Hand-over note: air-driven gripper finger for a university grasping lab

The lab builds four-finger grippers for delicate and odd-shaped objects. Fully soft fingers fold sideways under load, and rigid ones bruise what they pick up. They want a soft-rigid hybrid pneumatic finger that curls when inflated, is soft wherever it touches, and can be made stiffer or softer in its bending plane during a grasp.

They need 20 fingers a year. It is a middle-priced product: cost counts, but not before function.

What it must do:
- Curl through at least 160° and straighten when vented.
- Reach at least 130 mm ahead of its mounting base.
- Carry 0.59 kg at the tip with the gripper held horizontally. Depending on the finger's place, that load comes in the bending plane or sideways (5.8 N).
- Press with 7.83 N at the tip.
- Hold air at 0.85 bar.

Limits, straight and vented, without tube or cords behind it: 210 mm long, 60 mm wide, 42 mm high, 250 g.

What it must fit:
- The gripper's holder clamps round a rectangular base, 50 by 34 mm with 3 mm corners. The holder is open behind.
- One 6 mm air tube per finger comes from a bench regulator with an adjustable relief valve.
- The rig has a geared motor with a winch behind each finger. It can pull up to 75 N and may be used if it helps.

It works on a dry bench at room temperature. Students run it, so anything that slackens in use must be resettable from behind with hand tools, with the finger still in its holder.

The designer's answer:

The payload is the first number to turn into a moment. 0.59 kg weighs 5.8 N. If the first bend lies 12 mm ahead of the base and the tip pad's centre 120 mm beyond it, that is 0.70 N m at the first bend, or about 0.78 N m with the finger's own weight. The 7.83 N push asks 7.83 × 0.12 = 0.94 N m. The 50 by 34 mm base sets the section that must produce these moments.

**One line for every bend**

The body is a row of nine air chambers over a floor that cannot stretch. When the chambers swell, the finger curls toward the floor. I take eight bends of 22.5° at 14 mm pitch, 180° in all. Four bends of 45° would need fewer castings, but the underside lies 8 mm below the hinge line and would close by 8 × 0.785 = 6.3 mm at each, which means wide gaps in the gripping face. With eight it closes by 3.1 mm, inside a notch 3.5 mm wide at its mouth.

Something rigid must carry the side load without stopping the curl. A single jointed spine in the middle, 5.5 mm wide, would have only 2.75 mm of lever against 0.70 N m and need 250 N to keep its joints shut. Two chains in the flanks, 37 mm apart, need 0.70 / 0.037 = 19 N each and leave the middle free for air. So there are two chains of nine links.

The chains' joints and the floor's nylon mesh both lie 12 mm above the base's underside, so the curl changes the length of neither. A chain 1 mm off that line would have to change by 3.1 mm over half a turn.

For adjustable stiffness I weigh a jamming layer against a tendon. The layer needs a vacuum line and takes its thickness from the chambers. The winch is already there, so two 1 mm aramid cords run along the chamber tops, 15 mm above the hinges, and pull against the air. Full curl draws 15 × π = 47 mm of cord. At 75 N they give 1.1 N m. At the tip they are knotted in front of a printed PLA bar, 43 by 6 by 4 mm. On an even bed, 75 N bends its middle to about 18 MPa, which PLA, at some 50 MPa, bears.

**Silicone and air**

Each air room is 27 mm wide and 16 mm high, under a 2 mm roof. The end walls are 1.5 mm, since they lean on their neighbours when they swell. At 65 kPa the drawn section gives 0.065 × 27 × 16 × 9 mm = 0.25 N m. The swollen chambers pressing on each other should raise that to about 0.42 N m, and to 0.81 N m at 85 kPa; both are estimates to be tested. I choose Shore 30A, because a softer grade would balloon before 85 kPa.

One casting for the whole body would avoid seams, but its closed rooms need a core that is lost with every finger. I divide it into a root, eight identical bends and a tip. All are open-ended, so cores pull out, and one mould makes 160 bends a year. The seams lie in the middles of the chambers, away from the slit roots, as tapered laps 5 mm long. Even if air at 85 kPa creeps in front of the whole spigot, it pulls with 0.085 × 29.6 × 22.3 = 56 N on about 480 mm² of lap, 0.12 MPa. The price is nine seams that can leak, so a leak test at 85 kPa must clear them before release.

The root is cast hot on to a sintered nylon connector, which stands the oven. Silicone fills the pores of its box and cures on to its primed air spout, and that is the air seal.

**Keeping the chains shut**

Each link but the last has a round nose of 2.75 mm radius that sits in the next link's socket. Two strands of 0.5 mm nylon line run tangent to the nose, one above and one below. In a bend one strand lengthens as much as the other shortens, 8.6 mm over the full curl, so the loop runs round and, friction aside, its tension stays. Thirteen newtons a strand hold each chain with 26 N.

That tension needs a cushion and an adjustment. In each base housing the upper strand goes round a sprung carriage. The spring gives 7.1 N/mm and is pressed from 14.6 to 11.1 mm, so it pushes with 25 N. The two strands, wrapped 145° round the carriage, pull with 2 × 13 × sin 72.5° = 25 N. The carriage therefore just stirs at 13 N a strand, which shows in a window, and 3 mm of travel remain for higher tension and overload. Behind the back plate the loop closes round two pulleys. One is fixed; the other rides on a slider that stands on a spacer block. A taller block tightens the line, and two screws free the cover over it.

**Making and assembling it**

At 20 a year I want no tooling for the rigid pieces. Links, back plate, slider, blocks and plate covers are filament-printed PLA. The links lie on their flanks, so that the joints' round faces come out smooth. Housings, lids, seats and carriages are sintered PA12, which takes pressed pins and slides well. Rollers and pulleys are turned from nylon rod and run on 2 mm steel pins. The covers over the flanks are cut from 1.5 mm silicone sheet, and the tip pad is moulded silicone.

I buy the pins, the M2 screws, lock nuts and inserts, the springs' wire and a push-in R1/8 fitting for the 6 mm tube. The fitting screws into the connector, and its hexagon stands free in a hole of the back plate, so the plate comes off without breaking the air joint.

The castings are threaded on to the taut mesh and bonded warm, before any PLA is near. The filled housings go in from behind and the links into the flanks. Fitting, plate, pulleys, blocks and covers follow. Then I draw each line up, clamp it with two set screws and knot it round the last link. The tendon goes in, the flank covers are bonded on cold, the cords are knotted, and the pad is bonded on last. A broken line means peeling the flank covers; whether the lab can live with that is still to be asked.

**What holds and what does not**

- Curl: 180° by geometry, so 160° is met on paper. That the air reaches it and the silicone straightens it again is to be tested. There is no hard stop; the tendon can limit the curl.
- Reach: met, 149.5 mm against 130.
- Envelope: met. Length is 189 of 210 mm to the fitting's collar, width 51 of 60 mm over the hanging knot, height 37 of 42 mm over pad and base.
- Mass: about 200 g, at most 230 g by estimate, against 250 g; not shown until it is weighed.
- Payload in the bending plane: with the gripping side down and the air vented, the tendon holds it with 0.78 / 0.015 = 52 N of its 75; how far the thin silicone wall under the PLA bar yields is to be tested. At 65 kPa it must hold the air's 0.42 N m as well and would need 80 N, so there it is missed. For this position I set the finger's relief valve lower, so that the air gives at most 75 × 0.015 − 0.78 = 0.34 N m, which costs grip; a test must show at what pressure, and till then the finger carries the full payload only vented. The finger opposite needs 0.78 N m from its air, so the two must not share one valve; whether the bench allows that is to be checked. With the gripping side up, the air must hold it. That is missed at 65 kPa, and at 85 the estimated 0.81 N m is too close to 0.78 to count; larger air rooms must cure it.
- Side load: vented, met on paper only while the line is fresh. At the first bend the payload alone pulls 18.8 N, and with the finger's own weight it is 0.78 / 0.037 = 21 N. Where the chain meets its housing, 12 mm further back, it is about 2 N more. Ten newtons a strand would hold with only 20 N and leave the excess to silicone and spring. So each line is drawn up to 13 N a strand, 26 N against 23; that adds some friction to the curl. With the carriage on its stop, creep of the nylon soon uses up this tenth in hand; a creep test must show how much tighter to draw the line. Under air the chains and the mesh share a thrust of up to 0.085 × 27 × 16 = 37 N. If the chains took it all, each would need 23 + 18.5 = 42 N, or 21 N a strand. A side pull at pressure, also on the curled finger, which it twists, must show how far the lines have to be drawn up.
- Tip push: missed. 0.42 / 0.12 is 3.5 N at 65 kPa, and 85 kPa gives 6.8 N. Curling lowers the torque further. The air rooms must be enlarged to give 0.94 + 0.08 = 1.02 N m at 85 kPa, the finger's weight included, which also covers the payload with the gripping side up. By how much, a test bend with the reinforced walls must show, since these resist the curl; it costs height and mass, of which 5 mm and 20 g are left.
- 0.85 bar: missed. I expect the walls to bear it only below 90° of curl with the tendon holding. For free use the relief valve is set to 65 kPa. The chamber walls must be reinforced until a burst test shows that they bear 85 kPa at any curl, should a cord break; till then the valve is never set above 65 kPa in use, and tests that need more are run behind a screen. How to reinforce them without stopping the curl is still to be worked out. Neither the reinforced walls nor the larger air rooms are in the model yet, and both hold up its release.
- Adjustable stiffness: provided by the tendon; its range is to be tested.
- Soft contact: met at the pad, gripping face and flanks, which are silicone. The PLA bar lies bare, only 0.5 mm below the last chamber's top, and needs a soft cap, which isn't in the model yet.
- Holder and tube: met, with a base of 50 by 34 mm, 3 mm corners and a 6 mm fitting.
- Resetting from behind: met for about 5 mm of slack in each line, since taller blocks can raise the slider by 2.5 mm; if the nylon creeps further, the slot must be longer. The winch takes up the tendon.
- Dry bench at room temperature: met, PLA softens only near 60 °C.
- Cost: not costed; parts and hours must be priced before release.

design.py (build123d, millimetres) builds the pieces and their assembly, and ends with product, the parts list, where each made piece names the folder of its shop programs. Its other words: bodies: what moves as one, the first standing still; joins: how the copies of a body hold; joints: a tree, each at 0 in the pose drawn; flexible: thin and springy; stops: copies that meet at the end of a range; springs: their two ends; cables: drawn only; order: each copy with the way it comes from, and how far; show: about six seconds of the product at work; stands: false if it is held, hung or bolted down; mounted: what a wall, door or bench holds; flexes: a piece that bends as the hinge; slings: cloth or cord fast to two bodies; bends: pressed aside as the other moves; part_of: the larger machine; in_place: wound, tied or threaded where it sits; yearly: how many are made in a year; spec: the ratings, loads, sizes and flows of such a product; drives: what moves each axis; tools: tool points with their payload. Part 1 of 2:

FILE: design.py
"""Soft-rigid hybrid pneumatic finger: nine silicone air chambers, a chain of links in each flank, a tendon on top."""

import math
from functools import cache

from build123d import *


# In the finger, x runs from the front of the pad to the rear face, and heights count from the base's underside.
LENGTH = 181.5
BASE_L, BASE_W, BASE_H, BASE_R = 32, 50, 34, 3
BASE_X = LENGTH - BASE_L
SIDES = (-1, 1)

# Silicone body, Shore 30A: a softer grade would balloon before 85 kPa
PITCH = 14
BENDS = 8
CURL = 180
ROOT_L = 12  # from the first hinge to the base
HINGE_X = [BASE_X - ROOT_L - k * PITCH for k in range(BENDS)]
MIDDLE_X = [x - PITCH / 2 for x in HINGE_X]
HINGE_Z = 12  # the neutral line: the chains' joints and the mesh both lie on it, so the curl changes the length of neither
WIDTH = 46
COVER_T = 1.5
BODY_W = WIDTH - 2 * COVER_T
BOTTOM, TOP = 4, 31
SLIT_W, SLIT_DEPTH, COVER_SLIT_DEPTH = 3.5, 12, 10
SLIT_R = 0.25  # round root, so that no tear starts there
NOTCH_W, NOTCH_ROOF_W, NOTCH_DEPTH = 3.5, 1, 3
COVER_SHORT = 1.2  # the cover ends before the housing
WALL, END_WALL = 2, 1.5  # the end walls lean on their neighbours as they swell
LAP_L, LAP_TAPER, LAP_LIP, LAP_Z = 5, 7, 0.7, 8  # the scarf round each room: 0.12 MPa of shear at 85 kPa
LAP_LIP_L = 2.2  # the socket's lips run on almost to the edges of slit and notch, so that no seam crosses the middle of a chamber's top
TAB_R = 4.5  # each cover's round tab lies over a joint of the chain and places the next cover
MESH_W, MESH_T, MESH_SKIN, MESH_BOND = 26, 0.5, 0.75, 0.15  # it lies in a slot that leaves room for the bond, under a skin
MESH_TAIL_L, MESH_TAIL_W, MESH_FORK = 14, 4.5, 9  # two tails anchor it in the connector
ROOM_W, ROOM_FLOOR = 27, HINGE_Z + MESH_T / 2 + MESH_SKIN
CHANNEL_W, CHANNEL_H = 19, 4.25  # joins the chambers; the posts beside it tie each rib to the floor
RIB_R = 1.5  # under the slits and along the air room's sides
POCKET_DEPTH, POCKET_NECK = 6, 6.2  # the chain's pocket in each flank
POCKET_FLOOR_L, POCKET_HUMP_L, POCKET_RIB_Z = 6.4, 2.6, 16.2
FRONT_X, FRONT_LEAN, FRONT_R = 26.5, 8, 4  # top edge of the last chamber's front wall
NOSE_X, NOSE_TOP, NOSE_R = 11.5, 19.5, 9
RIDGE_L, RIDGE_W = 7.5, 47

# Tip pad and rope fitting
PAD_R, PAD_Z = 17.5, 14.5
LIP_X, LIP_TOP_R, LIP_LOW_R = 20, 5, 3
BAR_L, BAR_T, BAR_H, BAR_EDGE = 43, 4, 6, 0.5

# Tendon, fishing line and chains
CHAIN_Y = 18.5
TENDON_D, TENDON_HOLE, TENDON_Z = 1, 2, 27
WALL_HOLE, WALL_HOLE_Z = 2.5, 26.7  # in the silicone: clear of the cord at full curl too
KNOT_D = 3
TAIL_END, TAIL_LEAN = (15, -WIDTH / 2 - KNOT_D / 2, 14), 30  # a knotted tail hangs down the near side
TWIST_X, TWIST_L, TWIST_TURNS, TWIST_DROP, CORD_END = 197, 24, 2, 7, 236  # the two runs behind the base
LINE_D, LINE_HOLE = 0.5, 1.2  # drawn to 13 N a strand, so that 26 N hold each chain shut
CORE = 5.5  # the chain's square section and the diameter of its joints
SOCKET_PLAY, SOCKET_LIP = 0.15, 1.4  # the lip ends this far before the hinge
LOBE_UP, LOBE_DOWN, LOBE_W, LOBE_R = 16.8, 5.8, 5.8, 2.4
LOBE_WAIST, LOBE_FOOT, LOBE_FOOT_W, LOW_LOBE_W = 12, 5, 9, 4
SADDLE_R, LOW_SADDLE_DEPTH = 15, 1.5  # the tendon rides on the upper lobe's crowned saddle
BUMP_R, BUMP_ROOT_R = 2.2, 1.7  # front of the distal link, grooved for the line
INSERT_D, INSERT_L, SET_L = 3, 2, 3  # brass inserts and M2 set screws in the distal link
SET_FLOOR, LINE_PINCHED = 3.4, 0.3  # depth of a set screw's hole, and what the screw leaves of the line

# Connector; x from the front of the base
PLAY, LEAD_IN = 0.2, 0.3  # between printed pieces
PLATE_T, FLANGE_T = 7, 7
FLANGE_REAR = BASE_L - PLATE_T
FLANGE_X = FLANGE_REAR - FLANGE_T
SCOOP_R = 4.5
BOX_W = 25
BOX_FRONT, BOX_STEP, BOX_WALL, BOX_END = -1, 7, 3, 16.5
AIR_Z, AIR_BORE, SPOUT_D, SPOUT_FRONT, SPOUT_GAP = 18, 8, 14, -2, 1
PORE_D, PORE_OPEN = 2.5, 2  # the outer pores stay open this deep
TOP_PORES = [(x, y) for x in (1.5, 5, 10, 14.5) for y in (-6, 0, 6)]
SIDE_PORE_X, SIDE_PORE_PITCH, SIDE_PORE_RISE = 8, 3.4, 5  # five by three
PORT_DRILL, PORT_TAP, PORT_DEPTH = 8.8, 10, 13  # Rp1/8 port
SCREW_Z = (3, 31.5)
M2, M2_CLEAR, M2_PILOT, FORMING_PITCH = 2, 2.4, 1.7, 0.9
SCREW_PLACES = [(side * CHAIN_Y, z) for side in SIDES for z in SCREW_Z]

# Pre-tension housing; x from the front of the base
HOUSING_W, HOUSING_Z, HOUSING_H, EAR_T = 8, 6, 23, 2
HOUSING_SIDE, HOUSING_FRONT, HOUSING_REAR, HOUSING_FLOOR, HOUSING_ROOF = 2.4, 2.8, 2, 1.4, 1  # walls; one side is a lid
HOUSING_GAP = HOUSING_W - 2 * HOUSING_SIDE
CHEEK_Y = CHAIN_Y - HOUSING_W / 2 - PLAY  # the silicone between the two housings
SPRING_Z = 18
WINDOW_H, SEAT_X, WINDOW_X, WINDOW_L = 5, 5.5, 12.5, 7
WAY_W = 5.8  # guides the carriage over its whole length
ROLLERS = [(3, SPRING_Z), (7.6, 23.7), (18.8, 13)]
PIN_D, PIN_L = 2, 8
PIN_PILOT, PIN_TIGHT = 1.9, 1.95  # the pins' holes as sintered and as drilled: 2.5 % tight, which nylon bears
WHEEL_BORE, GROOVE_R = 2.1, 0.5  # rollers and pulleys
ROLLER_D, ROLLER_ROOT, ROLLER_W = 3.8, 3.3, HOUSING_GAP - 2 * PLAY
SEAT_T, LUG_L = 2, 2.5
SEAT_WEB, CARRIAGE_WEB, PEG_D, CARRIAGE_PEG_L = 1.6, 1.3, 3.4, 3  # recesses and pegs that centre the spring
CARRIAGE_NOSE, CARRIAGE_TAIL, CARRIAGE_ROOT_R, CARRIAGE_TRAVEL = 2, 4.5, 1.75, 3  # behind its lugs
# 7.1 N/mm: 25 N on its stop, which two strands of 13 N just balance, and 46 N at full travel
SPRING_D, SPRING_WIRE, SPRING_COILS, SPRING_FREE = 5.4, 0.8, 6, 14.6
SPRING_X = SEAT_X + SEAT_WEB
CARRIAGE_X = WINDOW_X + WINDOW_L
SPRING_L = CARRIAGE_X - CARRIAGE_WEB - SPRING_X

# Back plate and what it carries; x from the rear face
FITTING_HOLE = 14.4
LINE_EXIT_D, LINE_EXIT_Z, SPARE_Z = 2.5, 11.75, 7.5
MOUTH_R = 1.5  # line and tendon turn over it as they leave the plate
PULLEY_Y, FIXED_Z, SLIDER_Z = 12, 8, 20.5
PULLEY_D, PULLEY_ROOT, PULLEY_W, PULLEY_PIN_L, PIN_DEPTH = 5.5, 4.7, 4, 10, 4
SLOT_W, SLOT_Z, SLIDER_TRAVEL = 6, 11.5, 2.5
TEE_REACH, TEE_DEPTH = 0.9, 2  # the slot is undercut from the front and keeps the slider in
SPACER_H, SPACER_GRIP = 4, 2.5  # the block for 13 N a strand, one of a graded set
BRIDGE_Y, BRIDGE_W, BRIDGE_H, BRIDGE_GAP = 11, 8, 6.5, 4.4
BRIDGE_Z, PILLAR_T, FOOT_T = (2.5, 28.8), 2.2, 2
FOOT_Y, FOOT_H = 1, 6
BRIDGE_EDGE = 0.5  # broken where a taut tendon may touch it
COVER_SCREWS = [(11, 31.4), (4, 3)]
COVER_SCREW_PLACES = [(side * y, z) for side in SIDES for y, z in COVER_SCREWS]
PIN_HOLE, PIN_CLEAR, PIN_SLOT = 2.1, 2.3, (17.5, 23.2)

# Bought parts
BASE_SCREW_L, PAN_D, PAN_H = 20, 4, 1.6
NUT_AF, NUT_HEX_H, NUT_H, NUT_COLLAR_D = 4, 1.6, 2.2, 3.8
COVER_SCREW_L, SUNK_D = 6, 3.8
TUBE_D = 6
FITTING_D, FITTING_PITCH, FITTING_THREAD_L = 9.73, 0.907, 8
FITTING_HEX, FITTING_HEX_H, FITTING_BODY, FITTING_H = 12, 8, 11.5, 12
FITTING_COLLAR, FITTING_INSERT, FITTING_BORE = 2.5, 13, 4.5

LOW = (Align.CENTER, Align.CENTER, Align.MIN)
HIGH = (Align.CENTER, Align.CENTER, Align.MAX)
FROM_X = (Align.MIN, Align.CENTER, Align.MIN)
TO_X = (Align.MAX, Align.CENTER, Align.MIN)
LEAN = math.tan(math.radians(FRONT_LEAN))
ROOT_MIDDLE = PITCH / 2 - ROOT_L  # from the front of the base
CHAMBER_X = [BASE_X + ROOT_MIDDLE, *MIDDLE_X]
POCKET_FRONT = MIDDLE_X[-1] - LOBE_W / 2 - BUMP_R - PLAY  # the distal link's bump stops here
SEAM_X = [x + LAP_L / 2 for x in CHAMBER_X]
STRAND_Z = (HINGE_Z - CORE / 2, HINGE_Z + CORE / 2)


# Side views are lists of corners: (x, z), or (x, z, radius) where they are rounded.
def side_view(corners):
    """A closed outline in the x-z plane."""
    with BuildSketch(Plane.XZ) as view:
        with BuildLine():
            Polyline([c[:2] for c in corners], close=True)
        make_face()
        for x, z, radius in (c for c in corners if len(c) == 3):
            fillet(view.vertices().sort_by_distance((x, z, 0))[0], radius)
    return view.sketch


def lead_in_hole(diameter, depth=None):
    CounterSinkHole(diameter / 2, diameter / 2 + LEAD_IN, depth, 90)


def at_each_hinge(half):
    """Half a slit, notch or rib, given from its outer end to the hinge: mirrored, and repeated from the root to the tip."""
    whole = half + [(-x, *rest) for x, *rest in reversed(half) if x]
    return [(hinge + x, *rest) for hinge in HINGE_X for x, *rest in whole]


def flank(slit_depth, rear):
    """The finger's outline: forward along the slits, round the nose, and back along the notches."""
    half_angle = math.atan((SLIT_W / 2 - SLIT_R) / slit_depth)
    apex = TOP - slit_depth + SLIT_R - SLIT_R / math.sin(half_angle)
    slits = at_each_hinge([(SLIT_W / 2, TOP), (0, apex, SLIT_R)])
    nose = [(FRONT_X, TOP), (FRONT_X - (TOP - NOSE_TOP) * LEAN, NOSE_TOP, FRONT_R), (NOSE_X, NOSE_TOP), (NOSE_X, BOTTOM, NOSE_R)]
    notches = at_each_hinge([(NOTCH_W / 2, BOTTOM), (NOTCH_ROOF_W / 2, BOTTOM + NOTCH_DEPTH)])
    return side_view([(rear, TOP), *slits, *nose, *reversed(notches), (rear, BOTTOM)])


def slit_side(z):
    """From a hinge to the side of its slit."""
    return SLIT_W / 2 - (TOP - z) * (SLIT_W / 2 - SLIT_R) / SLIT_DEPTH


def front_wall(z):
    """The inside of the last chamber's front wall."""
    return FRONT_X + WALL - (TOP - z) * LEAN


def room(rear, front):
    """One chamber's air room between two walls, each given upward. Its side edges are rounded against tearing"""
    outline = side_view(rear + front[::-1])
    with BuildPart() as part:
        extrude(outline, ROOM_W / 2, both=True)
        fillet(part.faces().filter_by(Plane.XZ).edges(), RIB_R)
    return part.part


def air_space():
    """Nine rooms and the channel through them"""
    root, ceiling = TOP - SLIT_DEPTH + SLIT_R, TOP - WALL
    wall = [(slit_side(root) + END_WALL, ROOM_FLOOR), (slit_side(root) + END_WALL, root), (slit_side(ceiling) + END_WALL, ceiling)]
    rears = [[(BASE_X + SPOUT_FRONT, z) for z in (ROOM_FLOOR, ceiling)], *[[(hinge - x, z) for x, z in wall] for hinge in HINGE_X]]
    fronts = [*[[(hinge + x, z) for x, z in wall] for hinge in HINGE_X], [(front_wall(z), z) for z in (ROOM_FLOOR, ceiling)]]
    rooms = [room(rear, front) for rear, front in zip(rears, fronts)]
    with BuildPart() as part:
        add(rooms)
        with BuildSketch(Plane.YZ.offset(MIDDLE_X[-1])):
            with Locations((0, ROOM_FLOOR + CHANNEL_H / 2)):
                SlotOverall(CHANNEL_W, CHANNEL_H)
        extrude(amount=CHAMBER_X[0] - MIDDLE_X[-1])
    return part.part


def chain_pocket():
    """Side view of the pocket: forward under the ribs, and back over the humps above the notches"""
    floor, ceiling, hump = BOTTOM + WALL, TOP - WALL, HINGE_Z - POCKET_NECK / 2
    ribs = at_each_hinge([(slit_side(ceiling) + WALL, ceiling), (slit_side(POCKET_RIB_Z) + WALL, POCKET_RIB_Z, RIB_R)])
    front = [(front_wall(ceiling), ceiling), (POCKET_FRONT, TOP - (front_wall(TOP) - POCKET_FRONT) / LEAN), (POCKET_FRONT, floor)]
    humps = at_each_hinge([((PITCH - POCKET_FLOOR_L) / 2, floor), (POCKET_HUMP_L / 2, hump, RIB_R)])
    return side_view([(BASE_X, ceiling), *ribs, *front, *reversed(humps), (BASE_X, floor)])


@cache
def body():
    """The whole silicone body. Its root is cast through and round the connector's porous box and the mesh's tails."""
    outside, pocket, air, mesh, connector = flank(SLIT_DEPTH, BASE_X), chain_pocket(), air_space(), make_mesh(), make_connector()
    with BuildPart() as part:
        extrude(outside, BODY_W / 2, both=True)
        for side in SIDES:
            extrude(pocket.moved(Pos(0, side * BODY_W / 2)), POCKET_DEPTH, both=True, mode=Mode.SUBTRACT)
        with BuildSketch(Plane.YZ):
            with Locations([(side * CHAIN_Y, WALL_HOLE_Z) for side in SIDES]):
                Circle(WALL_HOLE / 2)
        extrude(amount=BASE_X, mode=Mode.SUBTRACT)
        with Locations((BASE_X, 0, 0)):
            Box(RIDGE_L, RIDGE_W, BASE_H, align=FROM_X)
            with Locations([(0, side * (CHEEK_Y + HOUSING_W), HOUSING_Z - PLAY) for side in SIDES]):
                Box(RIDGE_L, 2 * HOUSING_W, HOUSING_H + 2 * PLAY, align=FROM_X, mode=Mode.SUBTRACT)
            with Locations((0, 0, BOTTOM)):
                Box(FLANGE_X, 2 * CHEEK_Y, TOP - BOTTOM, align=FROM_X)
            add(connector, mode=Mode.SUBTRACT)
            with Locations([(x, y, z) for x, y in TOP_PORES if x > RIDGE_L for z in (BOTTOM, TOP)]):
                Cylinder(PORE_D / 2 + PLAY, 2 * PORE_OPEN, mode=Mode.SUBTRACT)
        with BuildSketch(Plane.YZ.offset(BASE_X + SPOUT_FRONT)):
            with Locations((0, AIR_Z)):
                Circle((AIR_BORE + SPOUT_D) / 4)
        extrude(amount=FLANGE_REAR, mode=Mode.SUBTRACT)
        add(air, mode=Mode.SUBTRACT)
        with Locations((0, 0, HINGE_Z)):
            add(mesh, mode=Mode.SUBTRACT)
        with BuildSketch(Plane.YZ):
            with Locations((0, HINGE_Z + MESH_BOND / 2)):
                Rectangle(MESH_W + 2 * MESH_BOND, MESH_T + MESH_BOND)
        extrude(amount=SEAM_X[0] - LAP_L, mode=Mode.SUBTRACT)
    return part.part


def behind(seam):
    """All that lies behind a seam: up to its shoulder, and on into the tapered spigot round the air room."""
    with BuildPart() as part:
        with Locations((seam + LAP_LIP_L, 0, 0)):
            Box(LENGTH, BASE_W, BASE_H, align=FROM_X)
        with Locations((seam, 0, BOTTOM + LAP_LIP)):
            Box(LAP_LIP_L, BASE_W, TOP - BOTTOM - 2 * LAP_LIP, align=FROM_X)
        with BuildSketch(Plane.YZ.offset(seam).reverse()):
            with Locations((0, -(LAP_Z + TOP - LAP_LIP) / 2)):
                RectangleRounded(ROOM_W + 2 * (WALL - LAP_LIP), TOP - LAP_LIP - LAP_Z, RIB_R + WALL - LAP_LIP)
        extrude(amount=LAP_L, taper=LAP_TAPER)
    return part.part


def casting(origin, rear_seam=None, front_seam=None):
    """A length of the body, with a socket at its rear seam and a spigot at its front one."""
    whole, rear, front = body(), *[seam and behind(seam - origin) for seam in (rear_seam, front_seam)]
    with BuildPart() as part:
        with Locations((-origin, 0, 0)):
            add(whole)
        if front:
            add(front, mode=Mode.INTERSECT)
        if rear:
            add(rear, mode=Mode.SUBTRACT)
    return part.part


def make_root_chamber():
    return casting(BASE_X, front_seam=SEAM_X[0])


def make_chamber():
    """One bend: the halves of two chambers and the slit between them. Its origin lies under the hinge."""
    return casting(HINGE_X[1], SEAM_X[1], SEAM_X[2])


def make_tip_chamber():
    return casting(MIDDLE_X[-1], rear_seam=SEAM_X[-1])


def cover(k):
    """The translucent sheet over the links of chamber k. It shuts them into their pocket and straps the body's seam there."""
    outline = flank(COVER_SLIT_DEPTH, BASE_X - COVER_SHORT)
    rear, front = [x - CHAMBER_X[k] for x in [LENGTH, *HINGE_X, 0][k:k + 2]]
    with BuildPart() as part:
        extrude(outline.moved(Pos(-CHAMBER_X[k])), COVER_T / 2, both=True)
        with BuildSketch(Plane.XZ):
            with Locations((front, 0)):
                Rectangle(rear - front, BASE_H, align=Align.MIN)
            with Locations((front, HINGE_Z)):
                Circle(TAB_R)
            with Locations((rear, HINGE_Z)):
                Circle(TAB_R, mode=Mode.SUBTRACT)
        extrude(amount=COVER_T, both=True, mode=Mode.INTERSECT)
    return part.part


def make_root_cover():
    return cover(0)


def make_side_cover():
    return cover(1)


def make_tip_cover():
    return cover(BENDS)


def make_mesh():
    """Keeps the floor from stretching, so that the swelling chambers curl the finger. It runs from the connector out to the nose"""
    front, fork = NOSE_X + MESH_T, SEAM_X[0]
    with BuildPart() as part:
        with BuildSketch():
            with Locations((front, 0)):
                Rectangle(fork - front, MESH_W, align=(Align.MIN, Align.CENTER))
            with Locations([(fork, side * (MESH_FORK + MESH_TAIL_W) / 2) for side in SIDES]):
                Rectangle(MESH_TAIL_L, MESH_TAIL_W, align=(Align.MIN, Align.CENTER))
        extrude(amount=MESH_T / 2, both=True)
    return part.part


def make_tip_pad():
    nose, lip, top, bottom = NOSE_X - PAD_R, LIP_X - PAD_R, NOSE_TOP - PAD_Z, BOTTOM - PAD_Z
    mouth = side_view([(nose, bottom, NOSE_R), (PAD_R, bottom), (PAD_R, PAD_R), (lip, PAD_R), (lip, top, LIP_LOW_R), (nose, top)])
    with BuildPart() as part:
        Cylinder(PAD_R, WIDTH, rotation=(90, 0, 0))
        extrude(mouth, WIDTH, both=True, mode=Mode.SUBTRACT)
        fillet(part.edges().filter_by(Axis.Y).sort_by_distance((lip, 0, PAD_R))[0], LIP_TOP_R)
    return part.part


def make_rope_fitting():
    """Spreads the pull of the tendon's knots over the front wall."""
    with BuildPart() as part:
        Box(BAR_T, BAR_L, BAR_H, align=(Align.MAX, Align.CENTER, Align.CENTER))
        chamfer(part.faces().sort_by(Axis.X)[0].edges(), BAR_EDGE)
        with Locations(Plane.YZ):
            with GridLocations(2 * CHAIN_Y, 0, 2, 1):
                Hole(TENDON_HOLE / 2)
    return part.part


# Links have their origin on the chain's axis, in the middle of their chamber.
SOCKET_END = [(LOW_LOBE_W / 2, -LOBE_DOWN, LOBE_R), (PITCH / 2 - SOCKET_LIP, -POCKET_NECK / 2 + PLAY),
              (PITCH / 2 - SOCKET_LIP, POCKET_NECK / 2 - PLAY), (LOBE_FOOT_W / 2, LOBE_FOOT, LOBE_R),
              (LOBE_W / 2, LOBE_WAIST, 4 * LOBE_R), (LOBE_W / 2, LOBE_UP, LOBE_R)]
NOSE_END = [(-LOBE_W / 2, LOBE_UP, LOBE_R), (-LOBE_W / 2, LOBE_WAIST, 4 * LOBE_R), (-LOBE_FOOT_W / 2, LOBE_FOOT, LOBE_R),
            (-LOBE_FOOT_W / 2, CORE / 2, 1), (-PITCH / 2, CORE / 2), (-PITCH / 2, -CORE / 2), (-LOBE_FOOT_W / 2, -CORE / 2, 1),
            (-LOW_LOBE_W / 2, -LOBE_DOWN, LOBE_R)]


def link(corners, nose_x, nose_r, socket):
    """A link with a round nose in front, a socket behind, two line holes tangent to the joint, and a saddle in each lobe."""
    outline = side_view(corners)
    with BuildPart() as part:
        extrude(outline, CORE / 2, both=True)
        with Locations((nose_x, 0, 0)):
            Cylinder(nose_r, CORE, rotation=(90, 0, 0))
        if socket:
            with Locations((PITCH / 2 + SOCKET_PLAY, 0, 0)):
                Cylinder(CORE / 2 + SOCKET_PLAY, CORE, rotation=(90, 0, 0), mode=Mode.SUBTRACT)
        with BuildSketch(Plane.YZ):
            with GridLocations(0, CORE, 1, 2):
                Circle(LINE_HOLE / 2)
            with Locations((0, -LOBE_DOWN)):
                SlotOverall(2 * LOW_SADDLE_DEPTH, TENDON_HOLE, rotation=90)
        extrude(amount=PITCH, both=True, mode=Mode.SUBTRACT)
        with BuildSketch(Plane.XZ):
            with Locations((0, LOBE_WAIST)):
                Rectangle(PITCH, LOBE_UP, align=(Align.CENTER, Align.MIN))
            with Locations((0, TENDON_Z - TENDON_D / 2 - HINGE_Z - SADDLE_R)):
                Circle(SADDLE_R, mode=Mode.SUBTRACT)
        extrude(amount=TENDON_HOLE / 2, both=True, mode=Mode.SUBTRACT)
    return part.part


def make_common_link():
    return link(SOCKET_END + NOSE_END, -PITCH / 2, CORE / 2, socket=True)


def make_proximal_link():
    """Its flat back is drawn against the housing."""
    return link([(-ROOT_MIDDLE, -LOBE_DOWN), (-ROOT_MIDDLE, LOBE_UP)] + NOSE_END, -PITCH / 2, CORE / 2, socket=False)


def make_near_distal_link():
    """The line's ends are knotted together round its grooved bump, which takes their pull. Two set screws stop the loop from running."""
    blank = link(SOCKET_END + [(-LOBE_W / 2, LOBE_UP, LOBE_R), (-LOBE_W / 2, -LOBE_DOWN, LOBE_R)], -LOBE_W / 2, BUMP_R, socket=True)
    with BuildPart() as part:
        add(blank)
        with Locations(Plane.XZ.offset(CORE / 2)):
            with GridLocations(0, CORE, 1, 2):
                CounterBoreHole(M2_CLEAR / 2, INSERT_D / 2, INSERT_L, SET_FLOOR)
        with BuildSketch(Plane.XZ):
            with Locations((-LOBE_W / 2, 0)):
                Rectangle(CORE, CORE, align=(Align.MAX, Align.CENTER))
                Circle(BUMP_ROOT_R, mode=Mode.SUBTRACT)
        extrude(amount=LINE_HOLE / 2, both=True, mode=Mode.SUBTRACT)
    return part.part


def make_far_distal_link():
    near = make_near_distal_link()
    with BuildPart() as part:
        add(near)
        mirror(about=Plane.XZ, mode=Mode.REPLACE)
    return part.part


def make_connector():
    """Silicone locks in the pores of its box and cures on to the primed spout: this is the air seal."""
    with BuildPart() as part:
        with BuildSketch(Plane.YZ.offset(FLANGE_X)):
            RectangleRounded(BASE_W, BASE_H, BASE_R, align=(Align.CENTER, Align.MIN))
            with Locations([(side * CHAIN_Y, HOUSING_Z + HOUSING_H / 2) for side in SIDES]):
                Rectangle(HOUSING_W + 2 * PLAY, HOUSING_H + 2 * PLAY, mode=Mode.SUBTRACT)
            with Locations(SCREW_PLACES):
                Circle(M2_CLEAR / 2, mode=Mode.SUBTRACT)
        extrude(amount=FLANGE_T)
        with Locations([(FLANGE_REAR, side * CHAIN_Y, 0) for side in SIDES]):
            Box(EAR_T, HOUSING_W + 2 * PLAY, BASE_H, align=TO_X, mode=Mode.SUBTRACT)  # seats of the housings' ears
        for side in SIDES:  # scoops that bare the housings' windows
            with BuildSketch(Plane.XZ.offset(side * BASE_W / 2)):
                with Locations((FLANGE_X, HOUSING_Z + HOUSING_H / 2)):
                    RectangleRounded(2 * (FLANGE_T - EAR_T), HOUSING_H + 2 * PLAY, SCOOP_R)
            extrude(amount=BASE_W / 2 - CHAIN_Y, both=True, mode=Mode.SUBTRACT)
        with Locations((BOX_STEP, 0, BOTTOM)):
            Box(FLANGE_X - BOX_STEP, BOX_W, TOP - BOTTOM, align=FROM_X)
        with Locations((BOX_FRONT, 0, BOTTOM + WALL)):
            Box(BOX_STEP - BOX_FRONT, BOX_W, TOP - BOTTOM - 2 * WALL, align=FROM_X)
        with BuildSketch(Plane.YZ.offset(BOX_FRONT)):
            with Locations((0, AIR_Z)):
                Rectangle(BOX_W - 2 * BOX_WALL, SPOUT_D + 2 * SPOUT_GAP)
        extrude(amount=BOX_END - BOX_FRONT, mode=Mode.SUBTRACT)
        with BuildSketch():
            with Locations(TOP_PORES):
                Circle(PORE_D / 2)
        extrude(amount=BASE_H, mode=Mode.SUBTRACT)
        with BuildSketch(Plane.XZ):
            with Locations((SIDE_PORE_X, AIR_Z)):
                with GridLocations(SIDE_PORE_PITCH, SIDE_PORE_RISE, 5, 3):
                    Circle(PORE_D / 2)
        extrude(amount=BOX_W / 2, both=True, mode=Mode.SUBTRACT)
        with BuildSketch(Plane.YZ.offset(SPOUT_FRONT)):
            with Locations((0, AIR_Z)):
                Circle(SPOUT_D / 2)
        extrude(amount=BOX_END - SPOUT_FRONT)
        with Locations(Plane.YZ.offset(FLANGE_REAR)):
            with Locations((0, AIR_Z)):
                CounterBoreHole(AIR_BORE / 2, PORT_DRILL / 2, PORT_DEPTH)  # drilled to the core size and tapped Rp1/8
    return part.part


def housing_ways():
    """What housing and lid have alike: the carriage's way, the two windows and the pins' holes."""
    with BuildPart() as ways:
        with Locations((SEAT_X, 0, SPRING_Z - WINDOW_H / 2)):
            Box(FLANGE_REAR - SEAT_X, WAY_W, WINDOW_H, align=FROM_X)
        with BuildSketch(Plane.XZ):
            for x, length in ((SEAT_X, SEAT_T + PLAY), (WINDOW_X, WINDOW_L)):
                with Locations((x, SPRING_Z)):
                    Rectangle(length, WINDOW_H, align=(Align.MIN, Align.CENTER))
            with Locations(ROLLERS):
                Circle(PIN_PILOT / 2)
        extrude(amount=HOUSING_W / 2, both=True)
    return ways.part


def make_housing():
    """An open tray for the sprung carriage that takes up the line. It goes through the flange from behind, up to its ears."""
    ways, floor, inside = housing_ways(), HOUSING_Z + HOUSING_FLOOR, HOUSING_H - HOUSING_FLOOR - HOUSING_ROOF
    with BuildPart() as part:
        with Locations((0, 0, HOUSING_Z)):
            Box(FLANGE_REAR, HOUSING_W, HOUSING_H, align=FROM_X)
        chamfer(part.faces().sort_by(Axis.X)[0].edges(), LEAD_IN)
        with Locations((FLANGE_REAR, 0, 0)):
            Box(EAR_T, HOUSING_W, BASE_H, align=TO_X)
        with Locations((0, HOUSING_GAP / 2, floor)):  # seat of the lid
            Box(FLANGE_REAR, HOUSING_SIDE, inside, align=Align.MIN, mode=Mode.SUBTRACT)
        with BuildSketch(Plane.XZ):  # the room inside, and open notches that the strands are laid into
            with Locations((HOUSING_FRONT, floor)):
                Rectangle(FLANGE_REAR - HOUSING_FRONT - HOUSING_REAR, inside, align=Align.MIN)
            with Locations(ROLLERS[0]):
                Circle(ROLLER_D / 2 + PLAY)
            with Locations([(0, z + LINE_D) for z in STRAND_Z]):
                Rectangle(HOUSING_FRONT, LINE_EXIT_D, align=(Align.MIN, Align.CENTER))
            with Locations((FLANGE_REAR, LINE_EXIT_Z - LINE_D)):
                Rectangle(HOUSING_REAR, LINE_EXIT_D, align=(Align.MAX, Align.CENTER))
        extrude(amount=HOUSING_GAP / 2, both=True, mode=Mode.SUBTRACT)
        add(ways, mode=Mode.SUBTRACT)
        with BuildSketch(Plane.YZ):
            with Locations((0, TENDON_Z - PLAY)):
                Circle(TENDON_HOLE / 2)
            with Locations([(0, z) for z in SCREW_Z]):
                Circle(M2_CLEAR / 2)
        extrude(amount=FLANGE_REAR, mode=Mode.SUBTRACT)
        with Locations(Plane.XZ.offset(HOUSING_GAP / 2).reverse()):
            with Locations([(x, -z) for x, z in ROLLERS]):
                lead_in_hole(PIN_PILOT, HOUSING_SIDE)
    return part.part


def make_housing_lid():
    """Pressed on to the three pins once the line is laid in; the flange's window then keeps it shut"""
    ways = housing_ways()
    with BuildPart() as part:
        with Locations((0, HOUSING_GAP / 2, HOUSING_Z + HOUSING_FLOOR + PLAY)):
            Box(FLANGE_REAR, HOUSING_SIDE, HOUSING_H - HOUSING_FLOOR - HOUSING_ROOF - 2 * PLAY, align=Align.MIN)
        chamfer(part.faces().sort_by(Axis.X)[0].edges().sort_by(Axis.Y)[-1], LEAD_IN)
        add(ways, mode=Mode.SUBTRACT)
        with Locations(Plane.XZ.offset(-HOUSING_GAP / 2)):
            with Locations(ROLLERS):
                lead_in_hole(PIN_PILOT, HOUSING_SIDE)
    return part.part


def spring_end(length, web, peg):
    """A cross bar, along z from its back, whose ends lie in the housing's windows; a recess and a peg centre the spring."""
    with BuildPart() as part:
        Box(WINDOW_H - 2 * PLAY, HOUSING_W, length, align=LOW)
        chamfer(part.edges().filter_by(Axis.Z), LEAD_IN)
        with Locations((0, 0, web)):
            Cylinder((SPRING_D + PLAY) / 2, length, align=LOW, mode=Mode.SUBTRACT)
            Cylinder(PEG_D / 2, peg, align=LOW)
        chamfer(part.faces().sort_by(Axis.Z)[-1].edges(), LEAD_IN)
    return part.part


def make_spring_seat():
    """Its peg is the carriage's front stop."""
    return spring_end(SEAT_T, SEAT_WEB, SPRING_L - CARRIAGE_PEG_L - CARRIAGE_TRAVEL)


def make_carriage():
    """The line runs round its groove. Its body slides in the housing's way, and its lugs stop at the windows' rear."""
    bar = spring_end(LUG_L, CARRIAGE_WEB, CARRIAGE_PEG_L)
    with BuildPart() as part:
        Box(CARRIAGE_TAIL, WAY_W - 2 * PLAY, WINDOW_H - 2 * PLAY, align=(Align.MIN, Align.CENTER, Align.CENTER))
        chamfer(part.faces().sort_by(Axis.X)[-1].edges(), LEAD_IN)
        add(bar, rotation=(0, -90, 0))
        with BuildSketch(Plane.XZ):
            with Locations((-CARRIAGE_WEB / 4, 0)):
                Rectangle(2 * CARRIAGE_TAIL, WINDOW_H, align=(Align.MIN, Align.CENTER))
            SlotCenterToCenter(2 * CARRIAGE_NOSE, 2 * CARRIAGE_ROOT_R, mode=Mode.SUBTRACT)
        extrude(amount=GROOVE_R, both=True, mode=Mode.SUBTRACT)
    return part.part


def make_spring():
    with BuildPart() as part:
        Cylinder(SPRING_D / 2, SPRING_L, align=LOW)
        Hole(SPRING_D / 2 - SPRING_WIRE)
    return part.part


def wheel(diameter, root, width):
    """A nylon wheel with a round groove for the line; it runs on a steel pin"""
    with BuildPart() as part:
        Cylinder(diameter / 2, width)
        Torus(root / 2 + GROOVE_R, GROOVE_R, mode=Mode.SUBTRACT)
        Hole(WHEEL_BORE / 2)
    return part.part


def make_guide_roller():
    return wheel(ROLLER_D, ROLLER_ROOT, ROLLER_W)


def make_plate_pulley():
    return wheel(PULLEY_D, PULLEY_ROOT, PULLEY_W)


def tee(half_width, front):
    """Section of the slider's head and of its undercut, between two flanks at 45 degrees; x across the plate from its rear face."""
    shoulder = TEE_DEPTH - PLATE_T - (SLOT_W / 2 - half_width) / 2
    half = [(front, half_width + TEE_REACH), (shoulder, half_width + TEE_REACH), (shoulder + TEE_REACH, half_width)]
    with BuildSketch() as section:
        Polygon(*[(x, -y) for x, y in half], *reversed(half), align=None)
    return section.sketch


def make_back_plate():
    undercut, round_end = tee(SLOT_W / 2, -PLATE_T), SLIDER_Z + SLIDER_TRAVEL - PLAY
    with BuildPart() as part:
        with BuildSketch(Plane.YZ):
            RectangleRounded(BASE_W, BASE_H, BASE_R, align=(Align.CENTER, Align.MIN))
        extrude(amount=-PLATE_T)
        with BuildSketch(Plane.YZ):  # slots of the sliders
            with Locations([(side * PULLEY_Y, round_end) for side in SIDES]):
                Circle(SLOT_W / 2)
                Rectangle(SLOT_W, round_end - SLOT_Z, align=(Align.CENTER, Align.MAX))
        extrude(amount=-PLATE_T, mode=Mode.SUBTRACT)
        for side in SIDES:
            extrude(undercut.moved(Pos(0, side * PULLEY_Y, SLOT_Z)), round_end + 2 * PLAY - SLOT_Z, dir=(0, 0, 1), mode=Mode.SUBTRACT)
        with Locations(Plane.YZ):
            with Locations((0, AIR_Z)):
                lead_in_hole(FITTING_HOLE)
            with Locations(SCREW_PLACES):
                Hole(M2_CLEAR / 2)
            with Locations([(side * CHAIN_Y, z) for side in SIDES for z in (TENDON_Z, SPARE_Z)]):
                Hole(TENDON_HOLE / 2)
            with Locations([(side * CHAIN_Y, LINE_EXIT_Z) for side in SIDES]):
                Hole(LINE_EXIT_D / 2)
            with Locations([(side * PULLEY_Y, FIXED_Z) for side in SIDES]):
                lead_in_hole(PIN_HOLE, PIN_DEPTH)
            with Locations(COVER_SCREW_PLACES):
                lead_in_hole(M2_PILOT)  # the covers' screws form their own thread
        rims = part.faces().sort_by(Axis.X)[-1].edges()
        fillet([rims.sort_by_distance((0, side * CHAIN_Y, z))[0] for side in SIDES for z in (TENDON_Z, LINE_EXIT_Z)], MOUTH_R)
    return part.part


def make_slider():
    """Carries the upper pulley; the line pulls it down on to the spacer block. Its head keeps it in with the cover off"""
    head, foot = tee(SLOT_W / 2 - PLAY, PLAY - PLATE_T), SLIDER_Z - SLOT_Z - SPACER_H
    with BuildPart() as part:
        with BuildSketch():
            Circle(SLOT_W / 2 - PLAY)
            Rectangle(foot, SLOT_W - 2 * PLAY, align=(Align.MIN, Align.CENTER))
        extrude(amount=PLAY - PLATE_T)
        chamfer(part.faces().sort_by(Axis.Z)[-1].edges(), LEAD_IN)
        extrude(head.moved(Rot(0, -90, 0)), foot, dir=(1, 0, 0))
        lead_in_hole(PIN_HOLE, PIN_DEPTH)
    return part.part


def make_spacer_block():
    """Its height sets the line's tension; tweezers take it by the tab"""
    with BuildPart() as part:
        Box(SPACER_H, SLOT_W - 2 * PLAY, PLATE_T, align=HIGH)
        chamfer(part.faces().sort_by(Axis.Z)[0].edges(), LEAD_IN)
        Box(SPACER_H, SPACER_GRIP, BRIDGE_GAP - PLAY, align=LOW)
    return part.part


def make_far_plate_cover():
    """A bridge over the two pulleys that carries the outer ends of their pins."""
    low, high = BRIDGE_Z
    with BuildPart() as part:
        with Locations((0, BRIDGE_Y, 0)):
            Box(FOOT_T, BRIDGE_W, BASE_H, align=FROM_X)
        with Locations((0, BRIDGE_Y, low)):
            Box(BRIDGE_H, BRIDGE_W, high - low, align=FROM_X)
        chamfer(part.faces().sort_by(Axis.X)[-1].edges().sort_by(Axis.Y)[-1], BRIDGE_EDGE)
        with Locations((0, BRIDGE_Y, low + PILLAR_T)):
            Box(BRIDGE_GAP, BRIDGE_W, high - low - 2 * PILLAR_T, align=FROM_X, mode=Mode.SUBTRACT)
        with Locations((0, FOOT_Y, 0)):
            Box(FOOT_T, BRIDGE_Y - BRIDGE_W / 2 - FOOT_Y, FOOT_H, align=Align.MIN)
        with BuildSketch(Plane.YZ):
            with Locations((PULLEY_Y, FIXED_Z)):
                Circle(PIN_CLEAR / 2)
            with Locations((PULLEY_Y, sum(PIN_SLOT) / 2)):
                SlotCenterToCenter(PIN_SLOT[1] - PIN_SLOT[0], PIN_CLEAR, rotation=90)
        extrude(amount=BRIDGE_H, mode=Mode.SUBTRACT)
        with Locations(Plane.YZ.offset(FOOT_T)):
            with Locations(COVER_SCREWS):
                CounterSinkHole(M2_CLEAR / 2, SUNK_D / 2, FOOT_T, 90)
    return part.part


def make_near_plate_cover():
    far = make_far_plate_cover()
    with BuildPart() as part:
        add(far)
        mirror(about=Plane.XZ, mode=Mode.REPLACE)
    return part.part


# Bought parts
def dowel(diameter, length):
    with BuildPart() as part:
        Cylinder(diameter / 2, length, align=LOW)
        chamfer(part.edges().filter_by(GeomType.CIRCLE), diameter / 10)
    return part.part


def make_roller_pin():
    return dowel(PIN_D, PIN_L)


def make_pulley_pin():
    return dowel(PIN_D, PULLEY_PIN_L)


def cross_recess(top):
    with BuildPart() as recess:
        with BuildSketch(Plane.XY.offset(top)):
            Rectangle(2.2, 0.5)
            Rectangle(0.5, 2.2)
        extrude(amount=-0.8)
    return recess.part


def make_base_screw():
    recess = cross_recess(PAN_H)
    with BuildPart() as part:
        Cylinder(PAN_D / 2, PAN_H, align=LOW)
        fillet(part.faces().sort_by(Axis.Z)[-1].edges(), 0.8)
        Cylinder(M2 / 2, BASE_SCREW_L, align=HIGH)
        chamfer(part.faces().sort_by(Axis.Z)[0].edges(), 0.24)
        add(recess, mode=Mode.SUBTRACT)
    return part.part


def make_cover_screw():
    recess = cross_recess(0)
    with BuildPart() as part:
        Cone(M2 / 2, SUNK_D / 2, (SUNK_D - M2) / 2, align=HIGH)
        Cylinder(M2 / 2, COVER_SCREW_L, align=HIGH)
        chamfer(part.faces().sort_by(Axis.Z)[0].edges(), 0.24)
        add(recess, mode=Mode.SUBTRACT)
    return part.part


def make_nut():
    with BuildPart() as part:
        with BuildSketch():
            RegularPolygon(NUT_AF / 2, 6, major_radius=False)
        extrude(amount=NUT_HEX_H)
        Cylinder(NUT_COLLAR_D / 2, NUT_H, align=LOW)
        Hole(M2 / 2)
    return part.part


def make_insert():
    with BuildPart() as part:
        Cylinder(INSERT_D / 2, INSERT_L, align=HIGH)
        Hole(M2 / 2)
    return part.part


def make_set_screw():
    with BuildPart() as part:
        Cylinder(M2 / 2, SET_L, align=HIGH)
        chamfer(part.faces().sort_by(Axis.Z)[0].edges(), 0.24)
        with BuildSketch():
            RegularPolygon(0.45, 6, major_radius=False)
        extrude(amount=-1.2, mode=Mode.SUBTRACT)
    return part.part


def make_air_fitting():
    with BuildPart() as part:
        Cylinder(FITTING_BODY / 2, FITTING_H, align=LOW)
        chamfer(part.faces().sort_by(Axis.Z)[-1].edges(), 1)
        with BuildSketch():
            RegularPolygon(FITTING_HEX / 2, 6, major_radius=False, rotation=30)
        extrude(amount=FITTING_HEX_H)
        Cylinder(FITTING_D / 2, FITTING_THREAD_L, align=HIGH)
        chamfer(part.faces().sort_by(Axis.Z)[0].edges(), 0.5)
        with Locations((0, 0, FITTING_H)):
            CounterBoreHole(FITTING_BORE / 2, TUBE_D / 2 + 0.1, FITTING_INSERT - FITTING_COLLAR)
            Hole(TUBE_D / 2 + 1, 6)  # room for the collar's sleeve
    return part.part


def make_release_collar():
    with BuildPart() as part:
        with Locations((0, 0, FITTING_H + FITTING_COLLAR)):
            Cylinder(TUBE_D / 2 + 0.95, FITTING_COLLAR + 4.5, align=HIGH)
            Cylinder(TUBE_D / 2 + 1.6, FITTING_COLLAR - 1.1, align=HIGH)
        chamfer(part.faces().sort_by(Axis.Z)[-1].edges(), LEAD_IN)
        Cylinder(TUBE_D / 2 + 0.1, FITTING_H + FITTING_COLLAR, align=LOW, mode=Mode.SUBTRACT)
    return part.part


def make_tendon_knot():
    with BuildPart() as part:
        Torus((KNOT_D - TENDON_D) / 2, TENDON_D / 2)
    return part.part


TILT = math.degrees(math.asin((PAD_R - PAD_Z) / (LENGTH + FOOT_T - PAD_R)))
POSE = Pos(PAD_R, 0, PAD_R) * Rot(0, TILT, 0) * Pos(-PAD_R, 0, -PAD_Z)
REARWARD = Rot(0, 90, 0)  # a piece's z toward the rear
FORWARD = Rot(0, -90, 0)
ACROSS = Rot(90, 0, 0)  # a piece's z toward the near side
BAR = Pos(FRONT_X - (TOP - TENDON_Z) * LEAN, 0, TENDON_Z) * Rot(0, FRONT_LEAN, 0)
CHAINS = [side * CHAIN_Y for side in SIDES]
COVERS = [side * (WIDTH - COVER_T) / 2 for side in SIDES]
PULLEYS = [(side * PULLEY_Y, z) for side in SIDES for z in (FIXED_Z, SLIDER_Z)]
CLAMPS = [Pos(MIDDLE_X[-1], side * (CHAIN_Y + CORE / 2), HINGE_Z + strand * CORE / 2) * Rot(-side * 90, 0, 0) for side in SIDES for strand in SIDES]
PORT_X = BASE_X + FLANGE_REAR


def place(x=0, y=0, z=0):
    return POSE * Pos(x, y, z)


def at(x, y, z):
    return [round(v, 3) for v in place(x, y, z).position]


def way(x, y, z):
    return [round(v, 5) for v in Vector(x, y, z).normalized().rotate(Axis.Y, TILT)]

if __name__ == "__main__":
    middle_chamber, side_cover, tip_cover, root_cover = make_chamber(), make_side_cover(), make_tip_cover(), make_root_cover()
    common_link, proximal_link, set_screw = make_common_link(), make_proximal_link(), make_set_screw()
    housing, lid, seat, spring, carriage = make_housing(), make_housing_lid(), make_spring_seat(), make_spring(), make_carriage()
    roller, roller_pin, pulley, pulley_pin = make_guide_roller(), make_roller_pin(), make_plate_pulley(), make_pulley_pin()
    slider, spacer, insert = make_slider(), make_spacer_block(), make_insert()
    base_screw, nut, cover_screw, knot = make_base_screw(), make_nut(), make_cover_screw(), make_tendon_knot()
    assembly = Compound(children=[
        place(BASE_X) * make_connector(),  # Connector-1
        place(BASE_X) * make_root_chamber(),  # Root chamber-1
        *[place(x) * middle_chamber for x in HINGE_X],  # Chamber
        place(MIDDLE_X[-1]) * make_tip_chamber(),  # Tip chamber-1
        place(0, 0, HINGE_Z) * make_mesh(),  # Mesh-1
        *[place(CHAMBER_X[0], y) * root_cover for y in COVERS],  # Root cover
        *[place(x, y) * side_cover for x in MIDDLE_X[:-1] for y in COVERS],  # Side cover
        *[place(MIDDLE_X[-1], y) * tip_cover for y in COVERS],  # Tip cover
        place(PAD_R, 0, PAD_Z) * make_tip_pad(),  # Tip pad-1
        POSE * BAR * make_rope_fitting(),  # Rope fitting-1
        *[POSE * BAR * Pos(-BAR_T - TENDON_D / 2, y) * REARWARD * knot for y in CHAINS],  # Tendon knot
        place(*TAIL_END) * Rot(0, TAIL_LEAN, 0) * knot,  # Tendon knot-3
        *[place(CHAMBER_X[0], y, HINGE_Z) * proximal_link for y in CHAINS],  # Proximal link
        *[place(x, y, HINGE_Z) * common_link for x in MIDDLE_X[:-1] for y in CHAINS],  # Common link
        place(MIDDLE_X[-1], -CHAIN_Y, HINGE_Z) * make_near_distal_link(),  # Near distal link-1
        place(MIDDLE_X[-1], CHAIN_Y, HINGE_Z) * make_far_distal_link(),  # Far distal link-1
        *[POSE * clamp * insert for clamp in CLAMPS],  # Insert
        *[POSE * clamp * Pos(0, 0, SET_L + LINE_PINCHED - SET_FLOOR) * set_screw for clamp in CLAMPS],  # Set screw
        *[place(BASE_X, y) * housing for y in CHAINS],  # Housing
        *[place(BASE_X, y) * lid for y in CHAINS],  # Housing lid
        *[place(BASE_X + x, y, z) * ACROSS * roller for y in CHAINS for x, z in ROLLERS],  # Guide roller
        *[place(BASE_X + x, y + PIN_L / 2, z) * ACROSS * roller_pin for y in CHAINS for x, z in ROLLERS],  # Roller pin
        *[place(BASE_X + SEAT_X, y, SPRING_Z) * REARWARD * seat for y in CHAINS],  # Spring seat
        *[place(BASE_X + SPRING_X, y, SPRING_Z) * REARWARD * spring for y in CHAINS],  # Spring
        *[place(BASE_X + CARRIAGE_X, y, SPRING_Z) * carriage for y in CHAINS],  # Carriage
        place(LENGTH) * make_back_plate(),  # Back plate-1
        *[place(LENGTH, y, z) * REARWARD * base_screw for y, z in SCREW_PLACES],  # Base screw
        *[place(BASE_X + FLANGE_X, y, z) * FORWARD * Rot(0, 0, 30) * nut for y, z in SCREW_PLACES],  # Nut
        *[place(LENGTH, s * PULLEY_Y, SLIDER_Z) * REARWARD * slider for s in SIDES],  # Slider
        *[place(LENGTH, s * PULLEY_Y, SLOT_Z + SPACER_H / 2) * REARWARD * spacer for s in SIDES],  # Spacer block
        *[place(LENGTH - PIN_DEPTH, y, z) * REARWARD * pulley_pin for y, z in PULLEYS],  # Pulley pin
        *[place(LENGTH + BRIDGE_GAP / 2, y, z) * REARWARD * pulley for y, z in PULLEYS],  # Plate pulley
        place(LENGTH) * make_near_plate_cover(),  # Near plate cover-1
        place(LENGTH) * make_far_plate_cover(),  # Far plate cover-1
        *[place(LENGTH + FOOT_T, y, z) * REARWARD * cover_screw for y, z in COVER_SCREW_PLACES],  # Cover screw
        place(PORT_X, 0, AIR_Z) * REARWARD * make_air_fitting(),  # Air fitting-1
        place(PORT_X, 0, AIR_Z) * REARWARD * make_release_collar(),  # Release collar-1
    ])


def copies(name, *numbers):
    return [f"{name}-{n}" for n in numbers]


def pair(name, k=0):
    """The near and the far copy in chamber k, counted from the first of that piece."""
    return copies(name, 2 * k + 1, 2 * k + 2)


SEGMENTS = ["base", *[f"segment {k}" for k in range(1, BENDS)], "tip"]
CHAMBERS = ["Root chamber-1", *copies("Chamber", *range(1, BENDS + 1)), "Tip chamber-1"]
LINKS = [pair("Proximal link"), *[pair("Common link", k) for k in range(BENDS - 1)], ["Near distal link-1", "Far distal link-1"]]
SKINS = [pair("Root cover"), *[pair("Side cover", k) for k in range(BENDS - 1)], pair("Tip cover")]
BEND_NAMES = [f"bend {k + 1}" for k in range(BENDS)]
FLANKS = [(1, "near", -1), (2, "far", 1)]
TO_REAR, TO_TIP, UP = way(1, 0, 0), way(-1, 0, 0), way(0, 0, 1)


def through(body, point, direction):
    return [body, at(*point), way(*direction)]


def reverse(path):
    return [[body, point, [-v for v in direction]] for body, point, direction in reversed(path)]


def along_finger(y, z, length=LOBE_FOOT_W):
    """From the last chamber to the first, straight within each link."""
    return [through(body, (x + s * length / 2, y, z), (1, 0, 0)) for body, x in reversed(list(zip(SEGMENTS, CHAMBER_X))) for s in SIDES]


def wrap(body, centre, u, radius, start, end):
    """Round a wheel, by angles from the direction u toward +z."""
    steps, turn = math.ceil(abs(end - start) / 60), math.copysign(1, end - start)
    angles = [math.radians(start + (end - start) * k / steps) for k in range(steps + 1)]
    u, up = Vector(u), Vector(0, 0, 1)
    return [through(body, Vector(centre) + (u * math.cos(a) + up * math.sin(a)) * radius, (up * math.cos(a) - u * math.sin(a)) * turn) for a in angles]


def fishing_line(name, side):
    """One closed loop: from its knot round the distal link's bump, through the chain, the housing and the plate's pulleys, and back."""
    y, rear, out = side * CHAIN_Y, (1, 0, 0), (0, side, 0)
    first, second, third = [(BASE_X + x, y, z) for x, z in ROLLERS]
    on_roller, on_pulley = (ROLLER_ROOT + LINE_D) / 2, (PULLEY_ROOT + LINE_D) / 2
    groove, bump, (lower, upper) = LENGTH + BRIDGE_GAP / 2, (MIDDLE_X[-1] - LOBE_W / 2, y, HINGE_Z), STRAND_Z
    pinched = y + side * (CORE / 2 - SET_FLOOR + LINE_PINCHED / 2)
    top, bottom = [[through("tip", (bump[0] + LINE_D, y, z), rear), *[through("tip", (MIDDLE_X[-1] + s * M2 / 2, pinched, z), rear) for s in SIDES],
                    *along_finger(y, z)[1:]] for z in (upper, lower)]
    return [*wrap("tip", bump, rear, BUMP_ROOT_R + LINE_D / 2, 235, 125),
            *top,
            *wrap("base", first, rear, on_roller, -65, -10),
            *wrap("base", second, rear, on_roller, 170, 70),
            *wrap(f"{name} carriage", (BASE_X + CARRIAGE_X + CARRIAGE_NOSE, y, SPRING_Z), rear, CARRIAGE_ROOT_R + LINE_D / 2, 70, -75),
            *wrap("base", third, rear, on_roller, 105, 270),
            through("base", (PORT_X, y, LINE_EXIT_Z + LINE_D / 2), rear),
            through("base", (LENGTH - 1, y - side * LINE_D, LINE_EXIT_Z + LINE_D), rear),
            through("base", (groove, y - side * 1.5, LINE_EXIT_Z + 3), (0, -side, 2.4)),
            *wrap(f"{name} slider", (groove, side * PULLEY_Y, SLIDER_Z), out, on_pulley, 20, 180),
            *wrap("base", (groove, side * PULLEY_Y, FIXED_Z), out, on_pulley, 180, 320),
            through("base", (groove, y - side * 2, LINE_EXIT_Z - 2.4), (0, side, 1.2)),
            through("base", (LENGTH - 1, y - side * LINE_D, LINE_EXIT_Z - LINE_D), (-1, 0, 0)),
            through("base", (third[0], y, third[2] - on_roller - LINE_D), (-1, 0, 0)),
            through("base", (BASE_X + HOUSING_FRONT, y, lower), (-1, 0, 0)),
            *reverse(bottom),
            *wrap("tip", bump, rear, BUMP_ROOT_R + LINE_D / 2, 235, 225)]


def tendon(side):
    """One run: from its knot at the rope fitting through every chamber wall and the base, then loosely twisted with the other."""
    y, front = side * CHAIN_Y, BAR * Pos(-BAR_T, side * CHAIN_Y)
    x, _, z = front.position
    if side < 0:
        hanging = Vector(0, 0, 1).rotate(Axis.Y, TAIL_LEAN)
        start = [through("tip", Vector(TAIL_END) - hanging, hanging), through("tip", (x - 1.5, -WIDTH / 2 - TENDON_D / 2, z - 2.5), (1, 1.5, 2))]
    else:  # its tail lies along the rope fitting
        start = [through("tip", (x - 0.3, -y + 3, z + 2.5), (0, 1, 0)), through("tip", (x - 1, y - 6, z + 3), (0, 1, -0.2))]
    twist = []
    for k in range(4 * TWIST_TURNS + 1):
        share, a, r = k / (4 * TWIST_TURNS), k * math.pi / 2, side * TENDON_D / 2
        spin = r * 2 * math.pi * TWIST_TURNS
        twist.append(through("base", (TWIST_X + TWIST_L * share, r * math.cos(a), TENDON_Z - TWIST_DROP * share + r * math.sin(a)),
                             (TWIST_L, -spin * math.sin(a), spin * math.cos(a) - TWIST_DROP)))
    return [*start, through("tip", (x - TENDON_D, y, z), (1, 0, -LEAN)), *along_finger(y, TENDON_Z, LOBE_W)[1:],
            through("base", (LENGTH, y, TENDON_Z), (1, 0, 0)),
            through("base", (LENGTH + BRIDGE_H + 3, y - side * 6, TENDON_Z), (1, -side * 1.5, 0)), *twist,
            through("base", (CORD_END, side * 7, TENDON_Z - TWIST_DROP + side * 2 - 2), (1, side * 0.2, -0.1))]


def housing_steps(n):
    """The tray lies open side up. The pins go in first and carry the rollers; seat and carriage are pinched on to the spring and set in."""
    three, above = range(3 * n - 2, 3 * n + 1), {"from": [0, 1, 0], "travel": 12}
    take_up = [{"put": [f"Spring seat-{n}"]}, *[{"put": [f"{name}-{n}"], "from": TO_REAR, "travel": 15} for name in ("Spring", "Carriage")]]
    return [{"put": [f"Housing-{n}"]}, {"put": copies("Roller pin", *three), **above}, {"put": copies("Guide roller", *three), **above},
            {"group": f"take-up {n}", "steps": take_up}, {"put": [f"@take-up {n}"], **above}, {"put": [f"Housing lid-{n}"], **above}]


def made(folder, material, finish):
    return {"folder": folder, "material": material, "finish": finish}


def male(d, pitch, start, end):
    return [{"male": True, "d": d, "pitch": pitch, "from": [0, 0, start], "to": [0, 0, end]}]


def curled(angle):
    """One strand lengthens as much as the other shortens, so the loop only runs round its pulleys and the take-ups stay on their stops."""
    return {name: angle / BENDS for name in BEND_NAMES}


PINK, CLEAR_PINK, GREY = "#e0507f rubber", "#c0558a clear silicone", "#4a4d52 rubber"
BLUE, WHITE, BLACK = "#2f5fb5 plastic", "white plastic", "#333335 plastic"
FITTING = "push-in pneumatic fitting R1/8 with thread sealant, 6 mm tube, straight, outer and inner hexagon, 10 bar"

product = {
    "name": "Soft-rigid hybrid pneumatic finger",
    "yearly": 20,
    "pieces": {
        "Connector": {**made("connector", "PA12", BLACK),
                      "threads": [{"male": False, "d": FITTING_D, "pitch": FITTING_PITCH, "from": [FLANGE_REAR, 0, AIR_Z], "to": [FLANGE_REAR - PORT_TAP, 0, AIR_Z]}]},
        "Root chamber": made("root_chamber", "silicone", PINK),
        "Chamber": made("chamber", "silicone", PINK),
        "Tip chamber": made("tip_chamber", "silicone", PINK),
        "Mesh": {**made("mesh", "fabric", "#e8c890 fabric"), "flexible": True},
        "Root cover": made("root_cover", "silicone", CLEAR_PINK),
        "Side cover": made("side_cover", "silicone", CLEAR_PINK),
        "Tip cover": made("tip_cover", "silicone", CLEAR_PINK),
        "Tip pad": made("tip_pad", "silicone", GREY),
        "Rope fitting": made("rope_fitting", "PLA", WHITE),
        "Proximal link": made("proximal_link", "PLA", BLUE),
        "Common link": made("common_link", "PLA", BLUE),
        "Near distal link": made("near_distal_link", "PLA", BLUE),
        "Far distal link": made("far_distal_link", "PLA", BLUE),
        "Housing": made("housing", "PA12", WHITE),
        "Housing lid": made("housing_lid", "PA12", WHITE),
        "Guide roller": made("guide_roller", "PA6", WHITE),
        "Spring seat": made("spring_seat", "PA12", BLACK),
        "Spring": made("spring", "spring steel", "blackened steel"),
        "Carriage": made("carriage", "PA12", BLACK),
        "Back plate": made("back_plate", "PLA", WHITE),
        "Slider": made("slider", "PLA", WHITE),
        "Spacer block": made("spacer_block", "PLA", BLUE),
        "Plate pulley": made("plate_pulley", "PA6", "#d9c27a plastic"),
        "Near plate cover": made("near_plate_cover", "PLA", WHITE),
        "Far plate cover": made("far_plate_cover", "PLA", WHITE),
        # The knots are tied in the tendon's own ends and are no parts of their own
        "Tendon knot": {"bought": "aramid cord 1 mm, stopper knot", "material": "fabric", "finish": "#dcc08a fabric", "grams": 0.02},
        "Insert": {"bought": f"INSERT M2x{INSERT_L}"},
        "Set screw": {"bought": f"ISO4026 M2x{SET_L}"},
        "Roller pin": {"bought": f"ISO2338 {PIN_D}x{PIN_L}"},
        "Pulley pin": {"bought": f"ISO2338 {PIN_D}x{PULLEY_PIN_L}"},
        "Base screw": {"bought": f"ISO7045 M2x{BASE_SCREW_L}"},
        "Nut": {"bought": "ISO10511 M2"},
        "Cover screw": {"bought": f"thread-forming screw for plastics {M2}x{COVER_SCREW_L}, countersunk, cross recess", "material": "steel", "finish": "zinc steel",
                        "grams": 0.17, "threads": male(M2, -FORMING_PITCH, -1, -COVER_SCREW_L)},
        "Air fitting": {"bought": FITTING, "material": "brass", "finish": "nickel", "grams": 10, "threads": male(FITTING_D, FITTING_PITCH, 0, -FITTING_THREAD_L)},
        "Release collar": {"bought": FITTING, "material": "pom", "finish": BLUE, "grams": 0.2},
    },
    "bodies": {
        **{body: [silicone, *links, *skins] for body, silicone, links, skins in zip(SEGMENTS[:-1], CHAMBERS[1:], LINKS, SKINS)},
        "tip": [CHAMBERS[-1], *LINKS[-1], *SKINS[-1], "Tip pad-1", "Rope fitting-1", *copies("Tendon knot", 1, 2, 3),
                *copies("Insert", 1, 2, 3, 4), *copies("Set screw", 1, 2, 3, 4)],
        **{f"{name} carriage": [f"Carriage-{n}"] for n, name, _ in FLANKS},
        **{f"{name} slider": [f"Slider-{n}", f"Pulley pin-{2 * n}", f"Plate pulley-{2 * n}"] for n, name, _ in FLANKS},
    },
